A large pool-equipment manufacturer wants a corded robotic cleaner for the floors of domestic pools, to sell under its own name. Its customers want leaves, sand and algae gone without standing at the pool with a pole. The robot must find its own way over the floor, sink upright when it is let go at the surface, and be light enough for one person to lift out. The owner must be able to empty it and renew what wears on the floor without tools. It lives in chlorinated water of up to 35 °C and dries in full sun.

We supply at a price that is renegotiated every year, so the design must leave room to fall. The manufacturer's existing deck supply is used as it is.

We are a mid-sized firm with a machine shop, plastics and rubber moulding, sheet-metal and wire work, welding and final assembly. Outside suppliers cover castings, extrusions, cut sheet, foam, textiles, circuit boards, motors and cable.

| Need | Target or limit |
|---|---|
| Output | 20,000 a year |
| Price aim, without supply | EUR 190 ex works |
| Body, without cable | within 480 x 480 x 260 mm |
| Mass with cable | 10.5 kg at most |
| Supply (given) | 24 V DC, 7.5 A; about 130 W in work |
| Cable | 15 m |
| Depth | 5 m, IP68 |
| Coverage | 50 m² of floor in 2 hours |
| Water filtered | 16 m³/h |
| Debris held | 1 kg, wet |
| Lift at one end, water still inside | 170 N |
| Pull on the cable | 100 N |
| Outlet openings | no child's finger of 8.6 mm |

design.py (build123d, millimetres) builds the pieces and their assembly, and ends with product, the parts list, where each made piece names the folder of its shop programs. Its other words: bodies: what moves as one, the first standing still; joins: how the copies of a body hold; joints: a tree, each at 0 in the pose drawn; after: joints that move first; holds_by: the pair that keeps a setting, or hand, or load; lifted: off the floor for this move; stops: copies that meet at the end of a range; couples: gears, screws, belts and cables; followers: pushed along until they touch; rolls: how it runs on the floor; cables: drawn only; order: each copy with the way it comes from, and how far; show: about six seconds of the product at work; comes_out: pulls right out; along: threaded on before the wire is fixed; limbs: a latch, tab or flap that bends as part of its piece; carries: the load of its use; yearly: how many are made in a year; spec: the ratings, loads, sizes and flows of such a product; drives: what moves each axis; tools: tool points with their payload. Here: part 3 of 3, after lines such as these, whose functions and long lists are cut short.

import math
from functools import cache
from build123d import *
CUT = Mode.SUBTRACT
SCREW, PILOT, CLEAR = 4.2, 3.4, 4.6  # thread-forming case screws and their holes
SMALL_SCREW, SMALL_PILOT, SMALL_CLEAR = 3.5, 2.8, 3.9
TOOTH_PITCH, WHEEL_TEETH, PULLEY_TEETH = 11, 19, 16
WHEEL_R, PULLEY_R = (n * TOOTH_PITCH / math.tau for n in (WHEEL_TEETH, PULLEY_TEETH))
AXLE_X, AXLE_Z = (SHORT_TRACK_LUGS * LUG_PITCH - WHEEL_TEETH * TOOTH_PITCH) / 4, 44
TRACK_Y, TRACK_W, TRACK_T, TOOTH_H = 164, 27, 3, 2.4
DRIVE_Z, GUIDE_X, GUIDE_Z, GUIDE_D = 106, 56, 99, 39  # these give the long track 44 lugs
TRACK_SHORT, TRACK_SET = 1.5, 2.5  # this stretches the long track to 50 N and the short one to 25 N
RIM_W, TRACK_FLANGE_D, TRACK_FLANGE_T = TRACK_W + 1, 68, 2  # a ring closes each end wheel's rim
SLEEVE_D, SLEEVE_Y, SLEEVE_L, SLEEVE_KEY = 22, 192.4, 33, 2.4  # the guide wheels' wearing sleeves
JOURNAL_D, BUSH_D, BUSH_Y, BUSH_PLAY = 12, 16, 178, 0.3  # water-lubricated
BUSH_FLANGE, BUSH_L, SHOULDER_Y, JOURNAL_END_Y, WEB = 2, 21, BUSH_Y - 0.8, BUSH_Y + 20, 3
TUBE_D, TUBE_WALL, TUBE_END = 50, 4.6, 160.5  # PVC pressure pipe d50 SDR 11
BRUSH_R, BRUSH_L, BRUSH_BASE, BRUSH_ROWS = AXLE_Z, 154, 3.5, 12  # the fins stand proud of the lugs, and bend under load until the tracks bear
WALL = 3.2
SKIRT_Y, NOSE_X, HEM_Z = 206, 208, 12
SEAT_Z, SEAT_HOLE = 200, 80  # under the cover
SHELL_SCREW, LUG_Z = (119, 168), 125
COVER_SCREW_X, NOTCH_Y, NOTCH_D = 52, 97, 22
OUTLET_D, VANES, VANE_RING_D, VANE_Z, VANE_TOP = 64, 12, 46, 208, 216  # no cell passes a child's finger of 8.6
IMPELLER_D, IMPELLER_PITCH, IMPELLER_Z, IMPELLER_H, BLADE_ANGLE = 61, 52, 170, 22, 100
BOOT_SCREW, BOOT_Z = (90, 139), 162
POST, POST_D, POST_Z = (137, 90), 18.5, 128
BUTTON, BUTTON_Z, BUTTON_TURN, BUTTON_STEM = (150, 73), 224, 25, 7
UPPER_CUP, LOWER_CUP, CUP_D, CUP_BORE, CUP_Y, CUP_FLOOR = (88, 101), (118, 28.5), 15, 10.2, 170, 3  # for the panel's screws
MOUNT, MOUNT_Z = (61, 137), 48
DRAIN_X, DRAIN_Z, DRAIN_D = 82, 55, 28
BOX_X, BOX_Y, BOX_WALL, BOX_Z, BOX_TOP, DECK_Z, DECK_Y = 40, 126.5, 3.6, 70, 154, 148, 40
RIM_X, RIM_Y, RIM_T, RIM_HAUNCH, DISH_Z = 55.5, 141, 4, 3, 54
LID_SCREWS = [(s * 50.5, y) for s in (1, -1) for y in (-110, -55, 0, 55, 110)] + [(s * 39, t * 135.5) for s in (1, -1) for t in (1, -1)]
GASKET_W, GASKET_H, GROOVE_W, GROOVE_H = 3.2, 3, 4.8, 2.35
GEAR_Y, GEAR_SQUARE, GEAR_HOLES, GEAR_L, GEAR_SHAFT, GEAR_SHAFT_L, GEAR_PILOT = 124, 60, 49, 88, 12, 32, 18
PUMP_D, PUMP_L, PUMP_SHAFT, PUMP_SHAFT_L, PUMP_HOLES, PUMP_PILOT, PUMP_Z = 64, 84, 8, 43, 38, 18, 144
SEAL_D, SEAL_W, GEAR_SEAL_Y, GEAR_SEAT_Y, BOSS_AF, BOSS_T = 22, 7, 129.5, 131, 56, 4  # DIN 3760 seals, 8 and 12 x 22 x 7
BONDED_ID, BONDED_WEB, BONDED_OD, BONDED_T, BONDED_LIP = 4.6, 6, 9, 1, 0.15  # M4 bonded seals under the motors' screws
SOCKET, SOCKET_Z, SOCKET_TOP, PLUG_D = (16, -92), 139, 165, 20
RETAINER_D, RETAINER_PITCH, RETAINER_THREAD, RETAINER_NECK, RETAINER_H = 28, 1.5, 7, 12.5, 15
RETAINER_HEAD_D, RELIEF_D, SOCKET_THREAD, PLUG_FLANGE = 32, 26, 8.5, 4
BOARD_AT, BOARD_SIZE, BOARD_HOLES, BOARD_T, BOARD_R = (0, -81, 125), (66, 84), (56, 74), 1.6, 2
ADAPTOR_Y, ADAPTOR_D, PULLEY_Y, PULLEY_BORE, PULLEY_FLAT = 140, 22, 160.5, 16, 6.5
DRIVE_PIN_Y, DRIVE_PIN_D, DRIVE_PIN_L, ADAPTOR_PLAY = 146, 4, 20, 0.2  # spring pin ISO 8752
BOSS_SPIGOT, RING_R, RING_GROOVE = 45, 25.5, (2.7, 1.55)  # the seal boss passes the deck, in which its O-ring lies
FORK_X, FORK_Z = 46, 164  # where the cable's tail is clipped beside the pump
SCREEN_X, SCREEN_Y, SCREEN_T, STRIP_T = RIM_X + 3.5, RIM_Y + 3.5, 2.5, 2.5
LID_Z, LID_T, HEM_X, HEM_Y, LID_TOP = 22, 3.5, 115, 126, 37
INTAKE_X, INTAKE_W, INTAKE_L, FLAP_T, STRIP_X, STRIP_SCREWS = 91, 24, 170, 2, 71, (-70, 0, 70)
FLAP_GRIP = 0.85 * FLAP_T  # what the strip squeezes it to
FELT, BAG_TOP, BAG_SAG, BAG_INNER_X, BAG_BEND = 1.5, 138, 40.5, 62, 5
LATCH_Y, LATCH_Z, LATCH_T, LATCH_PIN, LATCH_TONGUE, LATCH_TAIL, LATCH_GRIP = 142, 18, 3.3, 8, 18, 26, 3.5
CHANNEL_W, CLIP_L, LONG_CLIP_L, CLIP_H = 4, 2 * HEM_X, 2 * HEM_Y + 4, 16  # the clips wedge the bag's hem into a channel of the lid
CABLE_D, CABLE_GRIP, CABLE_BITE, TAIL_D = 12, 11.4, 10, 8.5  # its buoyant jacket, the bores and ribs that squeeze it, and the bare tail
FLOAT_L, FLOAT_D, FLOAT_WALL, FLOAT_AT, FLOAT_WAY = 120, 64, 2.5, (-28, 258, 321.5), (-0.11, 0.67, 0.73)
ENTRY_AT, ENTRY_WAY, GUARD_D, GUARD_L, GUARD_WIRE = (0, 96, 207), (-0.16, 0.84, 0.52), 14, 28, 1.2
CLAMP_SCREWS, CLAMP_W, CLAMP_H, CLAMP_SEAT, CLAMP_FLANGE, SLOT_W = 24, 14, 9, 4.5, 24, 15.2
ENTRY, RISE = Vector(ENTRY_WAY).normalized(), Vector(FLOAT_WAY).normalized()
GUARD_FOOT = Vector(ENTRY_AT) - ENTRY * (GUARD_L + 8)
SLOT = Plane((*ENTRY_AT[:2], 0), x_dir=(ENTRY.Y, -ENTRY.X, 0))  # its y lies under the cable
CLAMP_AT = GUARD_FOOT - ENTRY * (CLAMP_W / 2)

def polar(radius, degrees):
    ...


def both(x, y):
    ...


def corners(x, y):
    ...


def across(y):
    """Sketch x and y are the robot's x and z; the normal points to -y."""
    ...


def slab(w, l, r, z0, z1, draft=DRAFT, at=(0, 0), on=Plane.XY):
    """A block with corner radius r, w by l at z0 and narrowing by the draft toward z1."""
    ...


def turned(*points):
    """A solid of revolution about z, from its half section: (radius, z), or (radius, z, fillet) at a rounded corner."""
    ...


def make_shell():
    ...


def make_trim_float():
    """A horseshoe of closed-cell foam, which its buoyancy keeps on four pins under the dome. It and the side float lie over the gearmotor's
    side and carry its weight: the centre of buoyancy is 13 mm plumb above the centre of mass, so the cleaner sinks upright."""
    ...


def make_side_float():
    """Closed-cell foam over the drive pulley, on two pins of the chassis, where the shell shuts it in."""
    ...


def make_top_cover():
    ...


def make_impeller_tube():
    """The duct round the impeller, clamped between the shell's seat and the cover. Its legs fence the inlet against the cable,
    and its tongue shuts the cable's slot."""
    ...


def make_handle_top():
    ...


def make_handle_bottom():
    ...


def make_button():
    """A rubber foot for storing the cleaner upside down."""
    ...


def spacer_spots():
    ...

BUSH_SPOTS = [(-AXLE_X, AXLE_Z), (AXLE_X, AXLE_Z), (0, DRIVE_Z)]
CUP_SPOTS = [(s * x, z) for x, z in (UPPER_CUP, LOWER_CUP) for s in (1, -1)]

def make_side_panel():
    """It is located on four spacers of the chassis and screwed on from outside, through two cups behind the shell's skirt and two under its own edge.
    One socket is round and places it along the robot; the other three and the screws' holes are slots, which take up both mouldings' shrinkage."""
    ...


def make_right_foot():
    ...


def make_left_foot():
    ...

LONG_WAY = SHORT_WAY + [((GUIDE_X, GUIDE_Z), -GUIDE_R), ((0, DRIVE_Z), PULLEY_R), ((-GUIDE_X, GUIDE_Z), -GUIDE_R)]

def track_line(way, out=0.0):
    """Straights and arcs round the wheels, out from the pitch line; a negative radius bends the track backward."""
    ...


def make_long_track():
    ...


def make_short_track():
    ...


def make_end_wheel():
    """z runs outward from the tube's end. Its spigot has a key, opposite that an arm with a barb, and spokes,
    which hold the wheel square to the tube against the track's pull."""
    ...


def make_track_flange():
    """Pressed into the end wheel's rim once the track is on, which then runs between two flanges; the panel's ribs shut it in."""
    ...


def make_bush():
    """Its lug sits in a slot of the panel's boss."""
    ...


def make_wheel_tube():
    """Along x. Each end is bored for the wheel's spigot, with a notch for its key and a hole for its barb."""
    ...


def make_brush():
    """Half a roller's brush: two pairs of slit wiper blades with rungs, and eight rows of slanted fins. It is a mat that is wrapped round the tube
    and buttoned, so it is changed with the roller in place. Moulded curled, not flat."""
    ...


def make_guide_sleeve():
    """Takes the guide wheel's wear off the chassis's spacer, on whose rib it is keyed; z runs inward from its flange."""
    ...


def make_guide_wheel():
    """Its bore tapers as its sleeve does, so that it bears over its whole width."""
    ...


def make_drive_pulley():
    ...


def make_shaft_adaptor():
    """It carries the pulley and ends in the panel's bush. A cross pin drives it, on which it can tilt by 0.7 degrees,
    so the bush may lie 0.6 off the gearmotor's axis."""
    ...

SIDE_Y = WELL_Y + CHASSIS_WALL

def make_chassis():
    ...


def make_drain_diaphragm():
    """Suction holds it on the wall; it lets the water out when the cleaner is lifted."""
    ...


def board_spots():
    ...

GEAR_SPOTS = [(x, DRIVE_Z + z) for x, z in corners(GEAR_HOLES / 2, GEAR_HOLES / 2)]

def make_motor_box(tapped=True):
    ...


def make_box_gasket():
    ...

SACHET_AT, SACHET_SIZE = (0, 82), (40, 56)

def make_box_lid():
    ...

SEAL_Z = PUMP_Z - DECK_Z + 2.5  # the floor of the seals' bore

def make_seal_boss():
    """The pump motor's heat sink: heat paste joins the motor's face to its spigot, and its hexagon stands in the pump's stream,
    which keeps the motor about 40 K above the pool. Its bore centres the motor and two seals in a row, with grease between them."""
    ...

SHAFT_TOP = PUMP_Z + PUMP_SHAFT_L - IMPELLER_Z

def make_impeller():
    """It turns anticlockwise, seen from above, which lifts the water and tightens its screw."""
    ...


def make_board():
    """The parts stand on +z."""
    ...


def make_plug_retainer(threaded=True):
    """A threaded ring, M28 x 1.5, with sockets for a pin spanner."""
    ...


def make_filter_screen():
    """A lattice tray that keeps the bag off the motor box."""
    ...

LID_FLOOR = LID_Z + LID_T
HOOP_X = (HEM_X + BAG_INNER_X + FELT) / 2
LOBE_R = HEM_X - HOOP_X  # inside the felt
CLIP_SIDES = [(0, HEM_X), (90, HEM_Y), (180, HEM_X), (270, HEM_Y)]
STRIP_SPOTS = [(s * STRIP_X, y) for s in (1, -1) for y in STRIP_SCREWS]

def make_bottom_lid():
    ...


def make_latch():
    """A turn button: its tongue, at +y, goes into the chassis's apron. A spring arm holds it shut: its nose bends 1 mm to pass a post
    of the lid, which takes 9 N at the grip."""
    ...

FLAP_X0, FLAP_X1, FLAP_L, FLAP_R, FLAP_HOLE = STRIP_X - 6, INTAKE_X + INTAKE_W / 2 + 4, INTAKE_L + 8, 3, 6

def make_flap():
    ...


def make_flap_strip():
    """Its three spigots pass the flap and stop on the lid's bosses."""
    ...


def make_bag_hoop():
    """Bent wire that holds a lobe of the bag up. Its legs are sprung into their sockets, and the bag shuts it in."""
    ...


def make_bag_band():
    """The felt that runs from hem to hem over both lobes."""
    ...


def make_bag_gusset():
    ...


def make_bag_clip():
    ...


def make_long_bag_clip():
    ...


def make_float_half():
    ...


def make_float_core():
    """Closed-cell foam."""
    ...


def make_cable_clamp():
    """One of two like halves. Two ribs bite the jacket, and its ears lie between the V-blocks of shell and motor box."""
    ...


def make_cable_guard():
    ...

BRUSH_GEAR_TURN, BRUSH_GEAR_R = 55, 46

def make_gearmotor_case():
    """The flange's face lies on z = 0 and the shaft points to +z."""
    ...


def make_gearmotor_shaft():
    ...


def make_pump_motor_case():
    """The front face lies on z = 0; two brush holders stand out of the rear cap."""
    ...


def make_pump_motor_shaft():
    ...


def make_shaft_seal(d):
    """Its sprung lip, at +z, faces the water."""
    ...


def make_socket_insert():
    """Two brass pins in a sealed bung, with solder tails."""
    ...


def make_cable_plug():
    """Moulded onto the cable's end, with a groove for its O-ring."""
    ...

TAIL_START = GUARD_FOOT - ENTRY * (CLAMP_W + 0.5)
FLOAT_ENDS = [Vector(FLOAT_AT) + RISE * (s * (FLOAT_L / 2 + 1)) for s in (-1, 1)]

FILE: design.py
def make_floating_cable():
    """The length from the clamp to the far end of the float."""
    with BuildPart() as cable:
        with BuildLine():
            Line(TAIL_START, ENTRY_AT)
            Spline(ENTRY_AT, FLOAT_ENDS[0], tangents=(ENTRY, RISE), tangent_scalars=(1.2, 0.5))
            Line(*FLOAT_ENDS)
        with BuildSketch(Plane(TAIL_START, z_dir=ENTRY)):
            Circle(CABLE_D / 2)
        sweep()
    return cable.part


def make_desiccant():
    with BuildPart() as sachet:
        Box(*SACHET_SIZE, DRIVE_Z - 28 - DISH_Z - BOX_WALL, align=(Align.CENTER, Align.CENTER, Align.MIN))
        fillet(sachet.edges(), 6)
    return sachet.part


def make_screw(d, length, pointed=True):
    """Pan head with a cross recess: thread-forming if pointed, else ISO 7045."""
    head, high = (0.95 * d, 0.83 * d) if pointed else (d, 0.775 * d)
    tip = [(0.1 * d, -length), (d / 2, 0.8 * d - length)] if pointed else [(0.39 * d, -length), (d / 2, 0.12 * d - length)]
    with BuildPart() as screw:
        add(turned((0, -length), *tip, (d / 2, 0), (head, 0), (head, 0.55 * high), (0.63 * head, high), (0, high)))
        with PolarLocations(0, 2, 0, 180):
            add(slab(d, 0.24 * d, 0, high, 0.45 * high, 0), mode=CUT)
    return screw.part


def make_spring_pin(d, length):
    """As fitted, from z = 0 downward, with its slot toward -y."""
    r, wall = d / 2, d / 5
    with BuildPart() as pin:
        add(turned((r - wall, 0), (r - wall / 2, 0), (r, -0.75), (r, 0.75 - length), (r - wall / 2, -length), (r - wall, -length)))
        add(slab(0.5, d, 0, 0, -length, 0, at=(0, -r)), mode=CUT)
    return pin.part


def make_washer(bore, d, t):
    with BuildPart() as washer:
        add(turned((bore / 2, 0), (d / 2, 0), (d / 2, t), (bore / 2, t)))
    return washer.part


def make_bonded_seal_lip():
    """The rubber inside a bonded seal's steel ring; it stands proud on both sides until the screw is tight."""
    r, w, t = BONDED_ID / 2, BONDED_WEB / 2 - 0.01, BONDED_T
    half = [(r, 0.3 * t), (r + 0.25 * (w - r), -BONDED_LIP), (r + 0.5 * (w - r), -BONDED_LIP), (w, 0)]
    with BuildPart() as lip:
        add(turned(*half, *((u, t - z) for u, z in half[::-1])))
    return lip.part


def make_o_ring(bore, cord):
    with BuildPart() as ring:
        Torus((bore + cord) / 2, cord / 2)
    return ring.part


# ---------------------------------------------------------------- places

UP, DOWN, OUT, IN = (0, 0, 1), (0, 0, -1), (0, 1, 0), (0, -1, 0)
SIDES = [Rot(0, 0, 0), Rot(0, 0, 180)]  # the drive's side, and the other one


def at(point, z_dir=UP, x_dir=None):
    return Plane(point, x_dir=x_dir, z_dir=z_dir).location


def facing(point, way):
    return at(point, (0, 0, way), (1, 0, 0))


PANELS = [side * across(SKIRT_Y).location for side in SIDES]
ROLLERS = [(-AXLE_X, DOWN), (AXLE_X, UP)]  # where each axle lies, and where its wheels' keys point
LONG_TRACK_L = sum(e.length for e in track_line(LONG_WAY))
FREE_PITCH = LONG_TRACK_L / round(LONG_TRACK_L / TOOTH_PITCH)
GROOVE_LAG = (LONG_TRACK_L / 2 + AXLE_X - TRACK_SHORT) % FREE_PITCH - FREE_PITCH
FLAT_WAY = (math.sin(GROOVE_LAG / PULLEY_R), 0, math.cos(GROOVE_LAG / PULLEY_R))  # the pulley meshes with the track's teeth
FLOAT = at(FLOAT_AT, Vector(1, 0.24, -0.2).cross(Vector(FLOAT_WAY)), FLOAT_WAY)
CLAMP = at(CLAMP_AT, SLOT.x_dir.cross(ENTRY), ENTRY)
HANDLE_FEET = [(BOOT_SCREW, BOOT_Z), (POST, POST_Z)]
HALVES = [Rot(0, 0, 0), Rot(180, 0, 0)]
MOTOR_SEATS = [at((x, GEAR_SEAT_Y, z), OUT) for x, z in GEAR_SPOTS] + [Pos(x, y, DECK_Z + BOSS_T) for x, y in both(0, PUMP_HOLES / 2)]

if __name__ == "__main__":
    panel, right_foot, left_foot, bush, wheel = make_side_panel(), make_right_foot(), make_left_foot(), make_bush(), make_end_wheel()
    tube, brush, guide, diaphragm = make_wheel_tube(), make_brush(), make_guide_wheel(), make_drain_diaphragm()
    handle_top, handle_bottom, button = make_handle_top(), make_handle_bottom(), make_button()
    latch, flap, strip, hoop, gusset, clip = make_latch(), make_flap(), make_flap_strip(), make_bag_hoop(), make_bag_gusset(), make_bag_clip()
    float_half, float_core, clamp, long_clip = make_float_half(), make_float_core(), make_cable_clamp(), make_long_bag_clip()
    track_flange, sleeve, pump_seal = make_track_flange(), make_guide_sleeve(), make_shaft_seal(PUMP_SHAFT)
    case_screw, mount_screw = make_screw(SCREW, 16), make_screw(SCREW, 13)
    small_screw, board_screw = make_screw(SMALL_SCREW, 13), make_screw(2.9, 9.5)
    motor_screw, impeller_screw = make_screw(4, 16, False), make_screw(4, 12, False)
    seal_ring, seal_lip = make_washer(BONDED_WEB, BONDED_OD, BONDED_T), make_bonded_seal_lip()
    latch_washer, wave_washer = make_washer(3.7, 11, 0.8), make_washer(8.4, 16, 0.5)
    guides = spacer_spots()[0]
    assembly = Compound(children=[
        Pos() * make_chassis(),  # Chassis-1
        Pos() * make_shell(),  # Shell-1
        Pos() * make_trim_float(),  # Trim float-1
        Pos() * make_side_float(),  # Side float-1
        Pos() * make_top_cover(),  # Top cover-1
        Pos() * make_impeller_tube(),  # Impeller tube-1
        *[side * handle_top for side in SIDES],  # Handle top
        *[side * handle_bottom for side in SIDES],  # Handle bottom
        *[side * Location((x, y, BUTTON_Z), (0, 0, math.copysign(BUTTON_TURN, y))) * button for side in SIDES for x, y in both(*BUTTON)],  # Handle button
        *[place * panel for place in PANELS],  # Side panel
        *[place * right_foot for place in PANELS],  # Right foot
        *[place * left_foot for place in PANELS],  # Left foot
        *[side * at((x, BUSH_Y, z), OUT, (-1, 0, 0)) * bush for side, spots in zip(SIDES, (BUSH_SPOTS, BUSH_SPOTS[:2])) for x, z in spots],  # Bush
        across(TRACK_Y + TRACK_W).location * make_long_track(),  # Long track-1
        across(-TRACK_Y).location * make_short_track(),  # Short track-1
        *[at((x, 0, AXLE_Z), key, OUT) * tube for x, key in ROLLERS],  # Wheel tube
        *[at((x, s * TUBE_END, AXLE_Z), (0, s, 0), key) * wheel for x, key in ROLLERS for s in (1, -1)],  # End wheel
        *[at((x, s * (TUBE_END + WEB + RIM_W + TRACK_FLANGE_T), AXLE_Z), (0, s, 0)) * track_flange for x, _ in ROLLERS for s in (1, -1)],  # Track flange
        *[at((x, y, AXLE_Z), OUT, key) * brush for x, key in ROLLERS for y in (0, -BRUSH_L)],  # Brush
        *[at((x, TRACK_Y - 1, z), OUT) * guide for x, z in guides],  # Guide wheel
        *[at((x, SLEEVE_Y, z), IN, (1, 0, 0)) * sleeve for x, z in guides],  # Guide sleeve
        at((0, PULLEY_Y, DRIVE_Z), OUT, FLAT_WAY) * make_drive_pulley(),  # Drive pulley-1
        at((0, ADAPTOR_Y, DRIVE_Z), OUT, FLAT_WAY) * make_shaft_adaptor(),  # Shaft adaptor-1
        at(Vector(0, DRIVE_PIN_Y, DRIVE_Z) + Vector(FLAT_WAY) * (DRIVE_PIN_L / 2), FLAT_WAY, OUT) * make_spring_pin(DRIVE_PIN_D, DRIVE_PIN_L),  # Drive pin-1
        *[side * at((s * DRAIN_X, SIDE_Y, DRAIN_Z), IN) * diaphragm for side in SIDES for s in (1, -1)],  # Drain diaphragm
        Pos() * make_motor_box(),  # Motor box-1
        Pos(0, 0, BOX_Z + GROOVE_H - GASKET_H) * make_box_gasket(),  # Box gasket-1
        Pos() * make_box_lid(),  # Box lid-1
        at((0, GEAR_Y, DRIVE_Z), OUT, (1, 0, 0)) * make_gearmotor_case(),  # Gearmotor case-1
        at((0, GEAR_Y, DRIVE_Z), OUT, FLAT_WAY) * make_gearmotor_shaft(),  # Gearmotor shaft-1
        at((0, GEAR_SEAL_Y, DRIVE_Z), OUT) * make_shaft_seal(GEAR_SHAFT),  # Drive seal-1
        Pos(0, 0, PUMP_Z) * make_pump_motor_case(),  # Pump motor case-1
        Pos(0, 0, PUMP_Z) * make_pump_motor_shaft(),  # Pump motor shaft-1
        Pos(0, 0, DECK_Z) * make_seal_boss(),  # Seal boss-1
        Pos(0, 0, DECK_Z - RING_GROOVE[1] / 2) * make_o_ring(2 * RING_R - 2, 2),  # Boss ring-1
        *[Pos(0, 0, DECK_Z + SEAL_Z + k * SEAL_W) * pump_seal for k in (0, 1)],  # Pump seal
        Pos(0, 0, IMPELLER_Z) * make_impeller(),  # Impeller-1
        Pos(0, 0, IMPELLER_Z + SHAFT_TOP + 3) * impeller_screw,  # Impeller screw-1
        facing(BOARD_AT, -1) * make_board(),  # Control board-1
        Pos(*SACHET_AT, DISH_Z + BOX_WALL) * make_desiccant(),  # Desiccant-1
        Pos(*SOCKET, SOCKET_Z) * make_socket_insert(),  # Socket insert-1
        Pos(*SOCKET, SOCKET_Z) * make_cable_plug(),  # Cable plug-1
        Pos(*SOCKET, SOCKET_Z + 8.4) * make_o_ring(17, 2),  # Plug ring-1
        Pos(*SOCKET, BOX_TOP + PLUG_FLANGE) * make_plug_retainer(),  # Plug retainer-1
        Pos(0, 0, MOUNT_Z - SCREEN_T) * make_filter_screen(),  # Filter screen-1
        Pos() * make_bottom_lid(),  # Bottom lid-1
        *[side * Pos(0, LATCH_Y, LATCH_Z) * latch for side in SIDES],  # Latch
        *[side * Pos(0, LATCH_Y, LATCH_Z + LATCH_T + 0.1) * wave_washer for side in SIDES],  # Wave washer
        *[side * facing((0, LATCH_Y, LATCH_Z), -1) * latch_washer for side in SIDES],  # Latch washer
        *[side * Pos(0, 0, LID_TOP) * flap for side in SIDES],  # Intake flap
        *[side * Pos(STRIP_X, 0, LID_TOP + FLAP_GRIP) * strip for side in SIDES],  # Flap strip
        *[side * Pos(HOOP_X, 0, LID_FLOOR) * hoop for side in SIDES],  # Bag hoop
        across(0).location * make_bag_band(),  # Bag band-1
        *[side * across(HEM_Y + FELT).location * gusset for side in SIDES],  # Bag gusset
        *[Rot(0, 0, turn) * at((hem + CHANNEL_W, 0, LID_FLOOR), (-1, 0, 0), UP) * clip for turn, hem in CLIP_SIDES[1::2]],  # Bag clip
        *[Rot(0, 0, turn) * at((hem + CHANNEL_W, 0, LID_FLOOR), (-1, 0, 0), UP) * long_clip for turn, hem in CLIP_SIDES[::2]],  # Long bag clip
        Pos() * make_floating_cable(),  # Floating cable-1
        *[FLOAT * half * float_half for half in HALVES],  # Float half

        *[FLOAT * half * float_core for half in HALVES],  # Float core
        *[CLAMP * half * clamp for half in HALVES],  # Cable clamp
        at(GUARD_FOOT, ENTRY_WAY) * make_cable_guard(),  # Cable guard-1
        *[CLAMP * half * Pos(0, CLAMP_SCREWS / 2, CLAMP_SEAT) * small_screw for half in HALVES],  # Clamp screw
        *[Pos(x, y, LUG_Z + WALL) * case_screw for x, y in corners(*SHELL_SCREW)],  # Shell screw
        *[Pos(s * COVER_SCREW_X, 0, SEAT_Z + WALL) * mount_screw for s in (1, -1)],  # Cover screw
        *[side * facing((x, y, z - WALL), -1) * case_screw for side in SIDES for spot, z in HANDLE_FEET for x, y in both(*spot)],  # Handle screw
        *[side * at((x, CUP_Y + CUP_FLOOR, z), OUT) * case_screw for side in SIDES for x, z in CUP_SPOTS],  # Panel screw
        *[Pos(x, y, BOX_Z + RIM_T - 0.6) * mount_screw for x, y in corners(*MOUNT)],  # Box screw
        *[facing((x, y, MOUNT_Z - SCREEN_T), -1) * mount_screw for x, y in corners(*MOUNT)],  # Screen screw
        *[facing((x, y, BOX_Z - RIM_T), -1) * small_screw for x, y in LID_SCREWS],  # Lid screw
        *[facing((x, y, BOARD_AT[2] - BOARD_T), -1) * board_screw for x, y in board_spots()],  # Board screw
        *[seat * seal_ring for seat in MOTOR_SEATS],  # Bonded seal ring
        *[seat * seal_lip for seat in MOTOR_SEATS],  # Bonded seal lip
        *[seat * Pos(0, 0, BONDED_T) * motor_screw for seat in MOTOR_SEATS],  # Motor screw
        *[Pos(x, y, LID_TOP + FLAP_GRIP + STRIP_T) * small_screw for x, y in STRIP_SPOTS],  # Flap screw
        *[side * facing((0, LATCH_Y, LATCH_Z - 0.8), -1) * small_screw for side in SIDES],  # Latch screw
    ])


def copies(name, *numbers):
    return [f"{name}-{n}" for n in numbers]


def every(name, count):
    return copies(name, *range(1, count + 1))


def put(names, way=None, travel=40, **more):
    names = [names] if isinstance(names, str) else names
    return {"put": names, "from": way, "travel": travel, **more} if way else {"put": names, **more}


def normal(place, way=1):
    return tuple(Plane(place).z_dir * way)


def made(name, material, finish, **more):
    return {name: {"folder": name.lower().replace(" ", "_"), "material": material, "finish": finish, **more}}


def standard(name, size, finish="stainless steel"):
    return {name: {"bought": size, "finish": finish}}


def unit(name, bought, material, finish, grams, **more):
    return {name: {"bought": bought, "material": material, "finish": finish, "grams": grams, **more}}


def thread(male, d, pitch, start, end):
    return {"male": male, "d": d, "pitch": pitch, "from": start, "to": end}


def hinge(name, point, axis, on="frame", **more):
    return {"name": name, "type": "hinge", "on": on, "moves": name, "at": point, "axis": axis, **more}


def lead(d, finish, *stations):
    return {"d": d, "finish": finish, "through": [["frame", list(point), list(way)] for point, way in stations]}


YELLOW, BLACK, BLUE, WHITE = "#f7d000 plastic", "#1c1c1c plastic", "#2545a8 plastic", "#eeeae0 plastic"
GEARMOTOR = "planetary gear motor 24 V 30 W, 50 rpm, 4 N m, 60 mm square flange, hard-chromed shaft with a cross hole"
PUMP_MOTOR = "brushed DC motor 24 V 80 W, 2800 rpm, 0.25 N m, on two 608 ball bearings, hard-chromed shaft, thermal cut-out 110 C"
BONDED_SEAL = "bonded seal M4, 4.6 x 9 x 1, stainless steel and nitrile"
ROLLER_NAMES, GUIDE_NAMES, LATCH_NAMES = ["front roller", "rear roller"], ["rear guide", "front guide"], ["drive-side latch", "far latch"]
DETENT_NAMES = ["drive-side detent", "far detent"]
PLUGS = {"supply": (22, 8), "pump": (-12, -35), "drive": (8, -35)}  # pin 1 of each header, on the board
# No lead fits another's header: JST VH of two ways, VH of three ways with the middle one empty, and XH of two ways.
PLUG_PITCH = {"supply": 3.96, "pump": 3.96, "drive": 2.5}
PLUG_H = 16.5
HALF_WAYS = ((1, 1), (2, -1))  # each of two like halves, and the side from which it comes


def plugged(plug, number, way):
    """A wire's straight run through its plug, which hangs under the board: toward the pin (UP) or away from it (DOWN)."""
    x, y = PLUGS[plug]
    pin = Vector(x + (number - 1) * PLUG_PITCH[plug], BOARD_AT[1] - y, BOARD_AT[2] - BOARD_T)
    run = [(pin, way), (pin - Vector(0, 0, PLUG_H), way)]
    return run if way == DOWN else run[::-1]


def water(inlet, outlet, **more):
    return {"of": "water", "bar": 0.05, "in": inlet, "out": outlet, "open": dict.fromkeys(FLAP_NAMES, 60), "bore": 20, **more}


FLAP_NAMES, INTAKE, OUTLET = ["front flap", "rear flap"], [INTAKE_X, 0, LID_Z], [0, 14, VANE_Z - 2]
HOLDER = Vector(*polar(BRUSH_GEAR_R - 4, BRUSH_GEAR_TURN), PUMP_Z - PUMP_L + 14)

product = {
    "name": "Robotic pool cleaner",
    "yearly": 20000,
    "pieces": {
        **made("Shell", "ASA", BLACK),
        **made("Trim float", "foam", "white foam"),
        **made("Side float", "foam", "white foam"),
        **made("Top cover", "ASA", YELLOW),
        **made("Impeller tube", "ASA", YELLOW),
        **made("Handle top", "ASA", YELLOW),
        **made("Handle bottom", "ASA", YELLOW),
        **made("Handle button", "rubber EPDM", "black rubber"),
        **made("Side panel", "ASA", YELLOW),
        **made("Right foot", "TPU", BLACK),
        **made("Left foot", "TPU", BLACK),
        **made("Long track", "TPU", YELLOW),
        **made("Short track", "TPU", YELLOW),
        **made("Wheel tube", "PVC", "grey plastic"),
        **made("End wheel", "acetal (POM)", "#9a9a9a plastic"),
        **made("Track flange", "acetal (POM)", YELLOW),
        **made("Brush", "TPE", "#ffe600 plastic"),
        **made("Bush", "HDPE", WHITE),
        **made("Guide wheel", "acetal (POM)", WHITE),
        **made("Guide sleeve", "HDPE", WHITE),
        **made("Drive pulley", "acetal (POM)", WHITE),
        **made("Shaft adaptor", "stainless steel 316", "stainless steel"),
        **made("Chassis", "ABS", WHITE),
        **made("Drain diaphragm", "rubber EPDM", "black rubber"),
        **made("Motor box", "PBT-GF30", BLACK, threads=[thread(False, RETAINER_D, RETAINER_PITCH, [*SOCKET, SOCKET_TOP],
            [*SOCKET, SOCKET_TOP - SOCKET_THREAD])]),
        **made("Box lid", "PBT-GF30", BLACK),
        **made("Box gasket", "rubber NBR", "black rubber"),
        **made("Seal boss", "aluminium 6061-T6", "grey anodised aluminium"),
        **made("Impeller", "PP-GF30", "#efdca8 plastic"),
        **made("Control board", "FR4", "green"),
        **made("Plug retainer", "acetal (POM)", WHITE, threads=[thread(True, RETAINER_D, RETAINER_PITCH, [0, 0, 0], [0, 0, RETAINER_THREAD])]),
        **made("Filter screen", "PP", "grey plastic"),
        **made("Bottom lid", "ABS", WHITE),
        **made("Latch", "acetal (POM)", YELLOW),
        **made("Intake flap", "rubber EPDM", "grey rubber"),
        **made("Flap strip", "ABS", WHITE),
        **made("Bag hoop", "stainless steel 316", "stainless steel"),
        **made("Bag band", "felt", "white felt"),
        **made("Bag gusset", "felt", "white felt"),
        **made("Bag clip", "TPU", WHITE),
        **made("Long bag clip", "TPU", WHITE),
        **made("Float half", "PP", BLUE),
        **made("Float core", "foam", "white foam"),
        **made("Cable clamp", "acetal (POM)", YELLOW),
        **made("Cable guard", "stainless steel 316", "stainless steel"),
        **unit("Gearmotor case", GEARMOTOR, "steel and zinc", "steel", 1300, threads=[thread(False, 4, 0.7, [x, y, 0], [x, y, -12])
            for x, y in corners(GEAR_HOLES / 2, GEAR_HOLES / 2)]),
        **unit("Gearmotor shaft", GEARMOTOR, "stainless steel 316", "stainless steel", 38),
        **unit("Pump motor case", PUMP_MOTOR, "steel", "dark grey paint", 1200, threads=[thread(False, 4, 0.7, [x, y, 0], [x, y, -10])
            for x, y in both(0, PUMP_HOLES / 2)]),
        **unit("Pump motor shaft", PUMP_MOTOR, "stainless steel 316", "stainless steel", 20,
            threads=[thread(False, 4, 0.7, [0, 0, PUMP_SHAFT_L], [0, 0, PUMP_SHAFT_L - 12])]),
        **unit("Drive seal", "rotary shaft seal 12 x 22 x 7, type A, nbr, stainless spring", "rubber", "black rubber", 4),
        **unit("Pump seal", "rotary shaft seal 8 x 22 x 7, type A, nbr, stainless spring, lip for 1 bar", "rubber", "black rubber", 5),
        **unit("Socket insert", "sealed two-pole socket insert, 30 V 10 A, IP68", "PBT and brass", BLACK, 3),
        **unit("Cable plug", "keyed two-pole plug, 30 V 10 A, IP68, moulded on the floating cable", "PVC and brass", BLACK, 10),
        **unit("Floating cable", "floating cable 2 x 1.5 mm2, 12 mm foamed jacket", "TPE", BLUE, 35),
        **unit("Drive pin", "slotted spring pin ISO 8752 4 x 20, heavy duty, stainless A4", "stainless steel 316", "stainless steel", 1.2),
        **unit("Desiccant", "desiccant sachet 30 g", "paper", "#c89a62 paper", 30),
        **unit("Latch washer", "large washer ISO7093 M3.5, 11 x 0.8, A4", "stainless steel 316", "stainless steel", 0.5),
        **unit("Wave washer", "wave spring washer 8.4 x 16 x 0.15, free height 1.6, 12 N at 0.7", "stainless steel 316",
            "stainless steel", 0.2),
        **standard("Boss ring", "ORING 49x2", "black rubber"),
        **standard("Plug ring", "ORING 17x2", "black rubber"),
        **unit("Bonded seal ring", BONDED_SEAL, "stainless steel 316", "stainless steel", 0.3),
        **unit("Bonded seal lip", BONDED_SEAL, "rubber", "black rubber", 0.02),
        **standard("Motor screw", "ISO7045 M4x16"),
        **standard("Impeller screw", "ISO7045 M4x12"),
        **standard("Shell screw", "TAPPING 4.2x16"),
        **standard("Handle screw", "TAPPING 4.2x16"),
        **standard("Cover screw", "TAPPING 4.2x13"),
        **standard("Box screw", "TAPPING 4.2x13"),
        **standard("Screen screw", "TAPPING 4.2x13"),
        **standard("Panel screw", "TAPPING 4.2x16"),
        **standard("Lid screw", "TAPPING 3.5x13"),
        **standard("Flap screw", "TAPPING 3.5x13"),
        **standard("Latch screw", "TAPPING 3.5x13"),
        **standard("Clamp screw", "TAPPING 3.5x13"),
        **standard("Board screw", "TAPPING 2.9x9.5"),
    },
    "bodies": {
        "frame": ["Chassis-1"],
        "drive": ["Gearmotor shaft-1", "Shaft adaptor-1", "Drive pin-1", "Drive pulley-1"],
        "impeller": ["Pump motor shaft-1", "Impeller-1", "Impeller screw-1"],
        **{name: [f"Wheel tube-{k + 1}", *(f"{piece}-{2 * k + n}" for piece in ("End wheel", "Track flange", "Brush") for n in (1, 2))]
            for k, name in enumerate(ROLLER_NAMES)},
        **{name: [f"Guide wheel-{k + 1}"] for k, name in enumerate(GUIDE_NAMES)},
        "filter": ["Bottom lid-1", "Bag band-1", *every("Bag clip", 2), *every("Long bag clip", 2), *every("Flap screw", 6)]
        + [copy for name in ("Bag gusset", "Bag hoop", "Intake flap", "Flap strip", "Wave washer", "Latch washer", "Latch screw")
            for copy in every(name, 2)],
        **{name: [f"Latch-{k + 1}"] for k, name in enumerate(LATCH_NAMES)},
    },
    "joins": [
        ["Trim float-1", "Shell-1", "press"],
        *([copy, "Chassis-1", "press"] for copy in ("Side float-1", *every("Guide sleeve", 2))),
        *([f"Handle top-{k}", f"Handle bottom-{k}", "weld"] for k in (1, 2)),
        *([f"Handle button-{k}", f"Handle top-{(k + 1) // 2}", "press"] for k in (1, 2, 3, 4)),
        *([f"{foot}-{k}", f"Side panel-{k}", "snap"] for foot in ("Right foot", "Left foot") for k in (1, 2)),
        *([f"Bush-{k}", f"Side panel-{1 + (k > 3)}", "press"] for k in (1, 2, 3, 4, 5)),  # lugged, and shut in by the journal's shoulder
        *([f"End wheel-{k}", f"Wheel tube-{(k + 1) // 2}", "snap"] for k in (1, 2, 3, 4)),
        *([f"Track flange-{k}", f"End wheel-{k}", "press"] for k in (1, 2, 3, 4)),
        *([f"Brush-{k}", f"Wheel tube-{(k + 1) // 2}", "press"] for k in (1, 2, 3, 4)),  # buttoned on under stretch: it holds 2 N m and needs 0.4
        *([copy, "Chassis-1", "snap"] for copy in every("Drain diaphragm", 4)),
        *([copy, "Bottom lid-1", "press"] for copy in every("Bag hoop", 2)),
        *([copy, "Bottom lid-1", "snap"] for copy in every("Bag clip", 2) + every("Long bag clip", 2)),
        *([copy, "Bag band-1", "sew"] for copy in every("Bag gusset", 2)),
        ["Drive pulley-1", "Shaft adaptor-1", "press"],  # the flat carries the torque, and the panel's bush shuts it in
        ["Drive seal-1", "Motor box-1", "press"],
        ["Drive pin-1", "Shaft adaptor-1", "press"],
        *([copy, "Seal boss-1", "press"] for copy in every("Pump seal", 2)),
        ["Socket insert-1", "Motor box-1", "glue"],  # potted in epoxy, on its shoulder
        ["Float half-1", "Float half-2", "weld"],
        ["Cable guard-1", "Floating cable-1", "press"],
        *([f"Float core-{k}", f"Float half-{k}", "press"] for k in (1, 2)),
        *([copy, "Floating cable-1", "clamp"] for copy in ("Cable clamp-1",
            "Float half-1")),  # the float is shut by its weld, not by screws
    ],
    "joints": [
        hinge("drive", [0, GEAR_Y, DRIVE_Z], OUT),
        hinge("impeller", [0, 0, PUMP_Z], UP),
        *(hinge(name, [x, 0, AXLE_Z], OUT) for name, (x, _) in zip(ROLLER_NAMES, ROLLERS)),
        *(hinge(name, [x, TRACK_Y + TRACK_W / 2, z], OUT) for name, (x, z) in zip(GUIDE_NAMES, spacer_spots()[0])),
        {"name": "filter", "type": "slide", "on": "frame", "moves": "filter", "at": [0, 0, LID_Z], "axis": DOWN, "range": [0, BAG_TOP],
            "comes_out": True, "lifted": True,
         "after": dict.fromkeys(LATCH_NAMES, 90), "holds_by": ["Latch-1", "Chassis-1"]},
        *(hinge(name, [0, s * LATCH_Y, LATCH_Z], UP, "filter", range=[0, 90], holds_by=[f"Latch-{k}", "Bottom lid-1"])
            for name, s, k in zip(LATCH_NAMES, (1, -1), (1, 2))),
    ],
    "stops": [
        {"joint": "filter", "at": 0, "between": ["Bottom lid-1", "Chassis-1"]},
        *({"joint": name, "at": angle, "between": [f"Latch-{k + 1}", "Bottom lid-1"]} for k, name in enumerate(LATCH_NAMES) for angle in (0, 90)),
    ],
    "limbs": [
        {"name": name, "of": f"Intake flap-{k + 1}", "box": [[STRIP_X + 6, -FLAP_L, -1], [FLAP_X1 + 1, FLAP_L, FLAP_T + 1]],
            "at": [s * (STRIP_X + 6), 0, LID_TOP + FLAP_T], "axis": [0, -s, 0], "range": [0, 60]}
        for name, s, k in (("rear flap", 1, 0), ("front flap", -1, 1))
    ] + [
        {"name": name, "of": f"Latch-{k}", "box": [[-LATCH_TAIL, -LATCH_TAIL, -1], [-7, -5.5, LATCH_T + 1]],
            "at": [-s * 7, s * (LATCH_Y - 17), LATCH_Z], "axis": DOWN, "range": [0, 6]}
        for name, s, k in zip(DETENT_NAMES, (1, -1), (1, 2))
    ],
    "followers": [{"joint": name, "between": [name, "Bottom lid-1"], "toward": -1} for name in DETENT_NAMES],
    "couples": [
        {"follows": "front roller", "drive": "drive", "between": ["End wheel-1", "Drive pulley-1"], "belt": "Long track-1"},
        {"follows": "rear roller", "drive": "front roller", "between": ["End wheel-4", "End wheel-2"], "belt": "Short track-1"},
        # the guide wheels are plain, and the track's back turns them by friction
        {"follows": "front guide", "drive": "front roller", "between": ["Guide wheel-2", "End wheel-1"], "belt": "Long track-1", "crossed": True},
        {"follows": "rear guide", "drive": "rear roller", "between": ["Guide wheel-1", "End wheel-3"], "belt": "Long track-1", "crossed": True},
    ],
    # Unloaded it stands on the brushes' fins; as it runs these lay over by 4 mm, and the tracks bear as well
    "rolls": {"along": [1, 0, 0], "wheels": [["front roller", "Brush-1"], ["rear roller", "Brush-3"]], "driven_by": "front roller"},
    "drives": [
        {"joint": "drive", "by": ["Gearmotor case-1", "Gearmotor shaft-1"], "rated": 4, "peak": 8,
            "speed": 300},
        {"joint": "impeller", "by": ["Pump motor case-1", "Pump motor shaft-1"], "rated": 0.25, "peak": 0.45,
            "speed": 16800},  # 2800 rpm: 16 m3 an hour at about 40% slip; the supply's 7.5 A limits the peak
    ],
    # 24 V rail: from the 180 W supply on the pool's deck, through 15 m of floating cable with its swivel, the plug and the socket to J1; 5.5 A.
    #   Its two branches have blade fuses that the supply's 7.5 A opens: 5 A for pump and controller, 2 A for the drive.
    # 5 V rail: from the board's regulator, 20 mA, for the controller, the shunt's amplifier and the thermistor that stops both motors
    #   when the box is hot.
    # 3.3 V rail: from the 5 V rail, 1 mA, for the accelerometer: a pitch over 35 degrees is a wall, and less is the floor's slope.
    # Pump motor: 4 A, switched by Q1, with a shunt and its amplifier U6 for dry running and jams, and a cut-out of its own;
    #   red and black leads from J2.
    # Gearmotor: 1.5 A, 3 A stalled, reversed by the bridge U3; red and white leads from J3. The controller reads its shunt and backs off
    #   at 1 A, 2.5 N m, where the long track's slack side is still taut; the keeper holds the teeth in mesh from there to the stall.
    # Steering, as in other one-motor cleaners: between two legs the controller pulses the pump some twenty times, and the body turns on the
    #   impeller's reaction. Each start gives 0.45 N m before the jet presses it down; weighing 4 N under water, it resists with about 0.3.
    # It has no brake, encoder or stop button: the supply's switch cuts both drives.
    "cables": [
        lead(CABLE_D, BLUE, (FLOAT_ENDS[1], RISE), ((-38, 351, 444), (-0.04, 0.55, 0.83))),
        lead(TAIL_D, BLUE, (TAIL_START, -ENTRY), ((22, 35.5, 170), (0.78, -0.56, -0.28)), ((FORK_X, 0, FORK_Z), IN),
             ((35, -34, 177), (-0.4, -0.72, 0.56)), ((22, -67, 190), (-0.24, -0.97, 0)), ((*SOCKET, BOX_TOP + 6), DOWN)),
        *(lead(2.2, finish, ((SOCKET[0] + s * 3, SOCKET[1], SOCKET_Z - 6), (0.4, s * 0.9, -0.2)),
            ((28, SOCKET[1] + s * 15, 130), (0.9, s * 0.4, -0.1)),
               ((37, SOCKET[1] + s * 20, 117), DOWN), ((31, SOCKET[1] + s * 11, 95), (-0.5, -s * 0.85, 0)), *plugged("supply", n, UP))
          for finish, s, n in (("red plastic", -1, 1), ("black plastic", 1, 2))),
        lead(2.2, "red plastic", *plugged("pump", 1, DOWN), ((-HOLDER.X, -HOLDER.Y, HOLDER.Z), DOWN)),
        lead(2.2, "black plastic", *plugged("pump", 3, DOWN),
             ((22, -34, 88), (0.8, 0.6, 0)), ((36, 0, 88), OUT), ((30, 24, 86), (-0.4, 0.8, -0.3)), (HOLDER, DOWN)),
        *(lead(1.8, finish, *plugged("drive", n, DOWN), ((24, -34, z), (0.7, 0.7, 0)), ((36, 0, z), OUT),
               ((24, 27, z + 2), (-0.5, 0.85, 0)), ((21, GEAR_Y - GEAR_L, z + 2), OUT))
          for finish, n, z in (("red plastic", 1, 94), ("white plastic", 2, 98))),
    ],
    "order": [
        {"group": "seal boss", "steps": [put("Seal boss-1"), put("Pump seal-1", UP), put("Pump seal-2", UP)]},
        {"group": "motor unit", "steps": [
            put("Motor box-1"), put("Drive seal-1", OUT), put("Socket insert-1", UP),
            put(["Gearmotor case-1", "Gearmotor shaft-1"], path=[[0, -GEAR_SHAFT_L - 2, 0], [0, 0, -100]]),
            *(put([f"Bonded seal ring-{k}", f"Bonded seal lip-{k}"], OUT) for k in (1, 2, 3, 4)), put(copies("Motor screw", 1, 2, 3, 4), OUT),
            put("Control board-1", DOWN, 80), put(every("Board screw", 4), DOWN, 80),
            put(["Pump motor case-1", "Pump motor shaft-1"], DOWN, 130), put("Boss ring-1", UP, 60), put("@seal boss", UP, 60),
            *(put([f"Bonded seal ring-{k}", f"Bonded seal lip-{k}"], UP) for k in (5, 6)), put(copies("Motor screw", 5, 6), UP),
            put("Box gasket-1", DOWN), put("Desiccant-1", DOWN), put("Box lid-1", DOWN), put(every("Lid screw", 14), DOWN),
            put("Impeller-1", UP), put("Impeller screw-1", UP)]},
        *({"group": name, "steps": [
            put(f"Wheel tube-{k + 1}"), put(f"End wheel-{2 * k + 1}", OUT), put(f"End wheel-{2 * k + 2}", IN),
            *(put(f"Brush-{2 * k + n}", in_place="wound") for n in (1, 2))]} for k, name in enumerate(ROLLER_NAMES)),
        *({"group": f"panel {k}", "steps": [put(f"Side panel-{k}"), put(bushes, (0, -s, 0)), put([f"Right foot-{k}", f"Left foot-{k}"], (0, s, 0))]}
          for k, s, bushes in ((1, 1, copies("Bush", 1, 2, 3)), (2, -1, copies("Bush", 4, 5)))),
        *({"group": f"handle {k}", "steps": [put(f"Handle bottom-{k}"), put(f"Handle top-{k}", UP),
            put(copies("Handle button", 2 * k - 1, 2 * k), UP)]} for k in (1, 2)),
        {"group": "hood", "steps": [put("Shell-1"), put("@handle 1", UP, 80), put("@handle 2", UP, 80), put(every("Handle screw", 8), DOWN, 120),
            put("Trim float-1", DOWN, 150)]},
        {"group": "bag", "steps": [put("Bag band-1"), put("Bag gusset-1", OUT), put("Bag gusset-2", IN)]},
        {"group": "filter", "steps": [
            put("Bottom lid-1"), put(every("Intake flap", 2), UP), put(every("Flap strip", 2), UP), put(every("Flap screw", 6), UP),
            put(every("Bag hoop", 2), UP), put("@bag", UP, 130), put(every("Bag clip", 2), UP, 130), put(every("Long bag clip", 2), UP, 130),
            put(every("Wave washer", 2), DOWN)]},
        *({"group": f"guide {k}", "steps": [put(f"Guide sleeve-{k}"), put(f"Guide wheel-{k}", IN)]} for k in (1, 2)),
        *({"group": f"float {k}", "steps": [put(f"Float half-{k}"), put(f"Float core-{k}", normal(FLOAT, -s))]} for k, s in HALF_WAYS),
        {"group": "cable", "steps": [
            put("Floating cable-1"), put("Cable guard-1", tuple(-ENTRY), 50),
            *(put(f"{piece}-{k}", normal(CLAMP, s)) for piece in ("Cable clamp", "Clamp screw") for k, s in HALF_WAYS),
            *(put(f"@float {k}", normal(FLOAT, s)) for k, s in HALF_WAYS)]},
        put("Chassis-1"), put(copies("Drain diaphragm", 1, 2), OUT), put(copies("Drain diaphragm", 3, 4), IN),
        put("@motor unit", path=[[0, 0, 1], [0, -7, 0], [0, 0, 150]]), put(every("Box screw", 4), UP, 120),
        put("Filter screen-1", DOWN, 70), put(every("Screen screw", 4), DOWN, 60),
        put("Shaft adaptor-1", OUT, 70), put("Drive pin-1", FLAT_WAY, 100), put("Drive pulley-1", OUT, 50),
        put("@guide 1", OUT, 50), put("@guide 2", OUT, 50), put("Side float-1", OUT, 50),
        put("@front roller", (-1, 0, 0), 60), put("@rear roller", (1, 0, 0), 60), put("Long track-1", OUT, 50), put("Short track-1", IN, 50),
        put(copies("Track flange", 1, 3), OUT), put(copies("Track flange", 2, 4), IN),
        put("@panel 1", OUT), put(copies("Panel screw", 1, 2, 3, 4), OUT, 55), put("@panel 2", IN), put(copies("Panel screw", 5, 6, 7, 8), IN, 55),
        {"group": "plug", "steps": [put("Cable plug-1"), put("Plug ring-1", DOWN)]},
        # Plug, retainer and cable come as one lead, whose end is passed through the hood's middle hole before it is plugged in
        put("@plug", UP), put("Plug retainer-1", UP), put("@cable", UP),
        put("@hood", UP, 160), put(every("Shell screw", 4), UP, 60), put("Impeller tube-1", UP, 60), put("Top cover-1", UP),
        put(every("Cover screw", 2), UP),
        put("@filter", DOWN, 140),
        *(put(f"Latch-{k}", DOWN, turn={"at": [0, s * LATCH_Y, LATCH_Z], "axis": UP, "angle": 90}) for k, s in ((1, 1), (2, -1))),
        put(every("Latch washer", 2), DOWN), put(every("Latch screw", 2), DOWN),
    ],
    "show": [
        {"move": {"impeller": 720, "front flap": 50, "rear flap": 50}, "seconds": 0.8},
        {"move": {"drive": -600, "impeller": 3600}, "seconds": 2.2, "steady": True},
        {"move": {"drive": 0, "impeller": 6480}, "seconds": 2.2, "steady": True},
        {"move": {"impeller": 7200, "front flap": 0, "rear flap": 0}, "seconds": 0.8},
    ],
    "tools": [{"on": "Bottom lid-1", "at": [0, 0, LID_TOP], "payload_kg": 1}],  # a bag of wet debris, an estimate
    "carries": [{"on": ["Bottom lid-1"], "newtons": 140}],  # on the latches, as it is lifted out: the debris, and a head of 170 mm of water
    "spec": {
        "grams": 9500,
        "volts": 24, "watts": 130, "ip": 68,
        "loads": [
            {"on": "Handle top-1", "newtons": 170, "way": UP},  # lifted out by one handle, with the water still in it
            {"on": "Cable clamp-1", "newtons": 100, "way": tuple(ENTRY)},  # drawn to the pool's edge by its cable
            {"joint": "drive", "newton_metres": 4},
        ],
        "flows": [
            water(INTAKE, OUTLET),
            water(INTAKE, [HOOP_X, 0, BAG_TOP - LOBE_R], shut=dict.fromkeys(FLAP_NAMES, 0)),  # past the flap into the bag
            water([HOOP_X - LOBE_R - 12, 0, BAG_TOP - LOBE_R], OUTLET),  # from the bag's clean side through the pump
        ],
    },
}
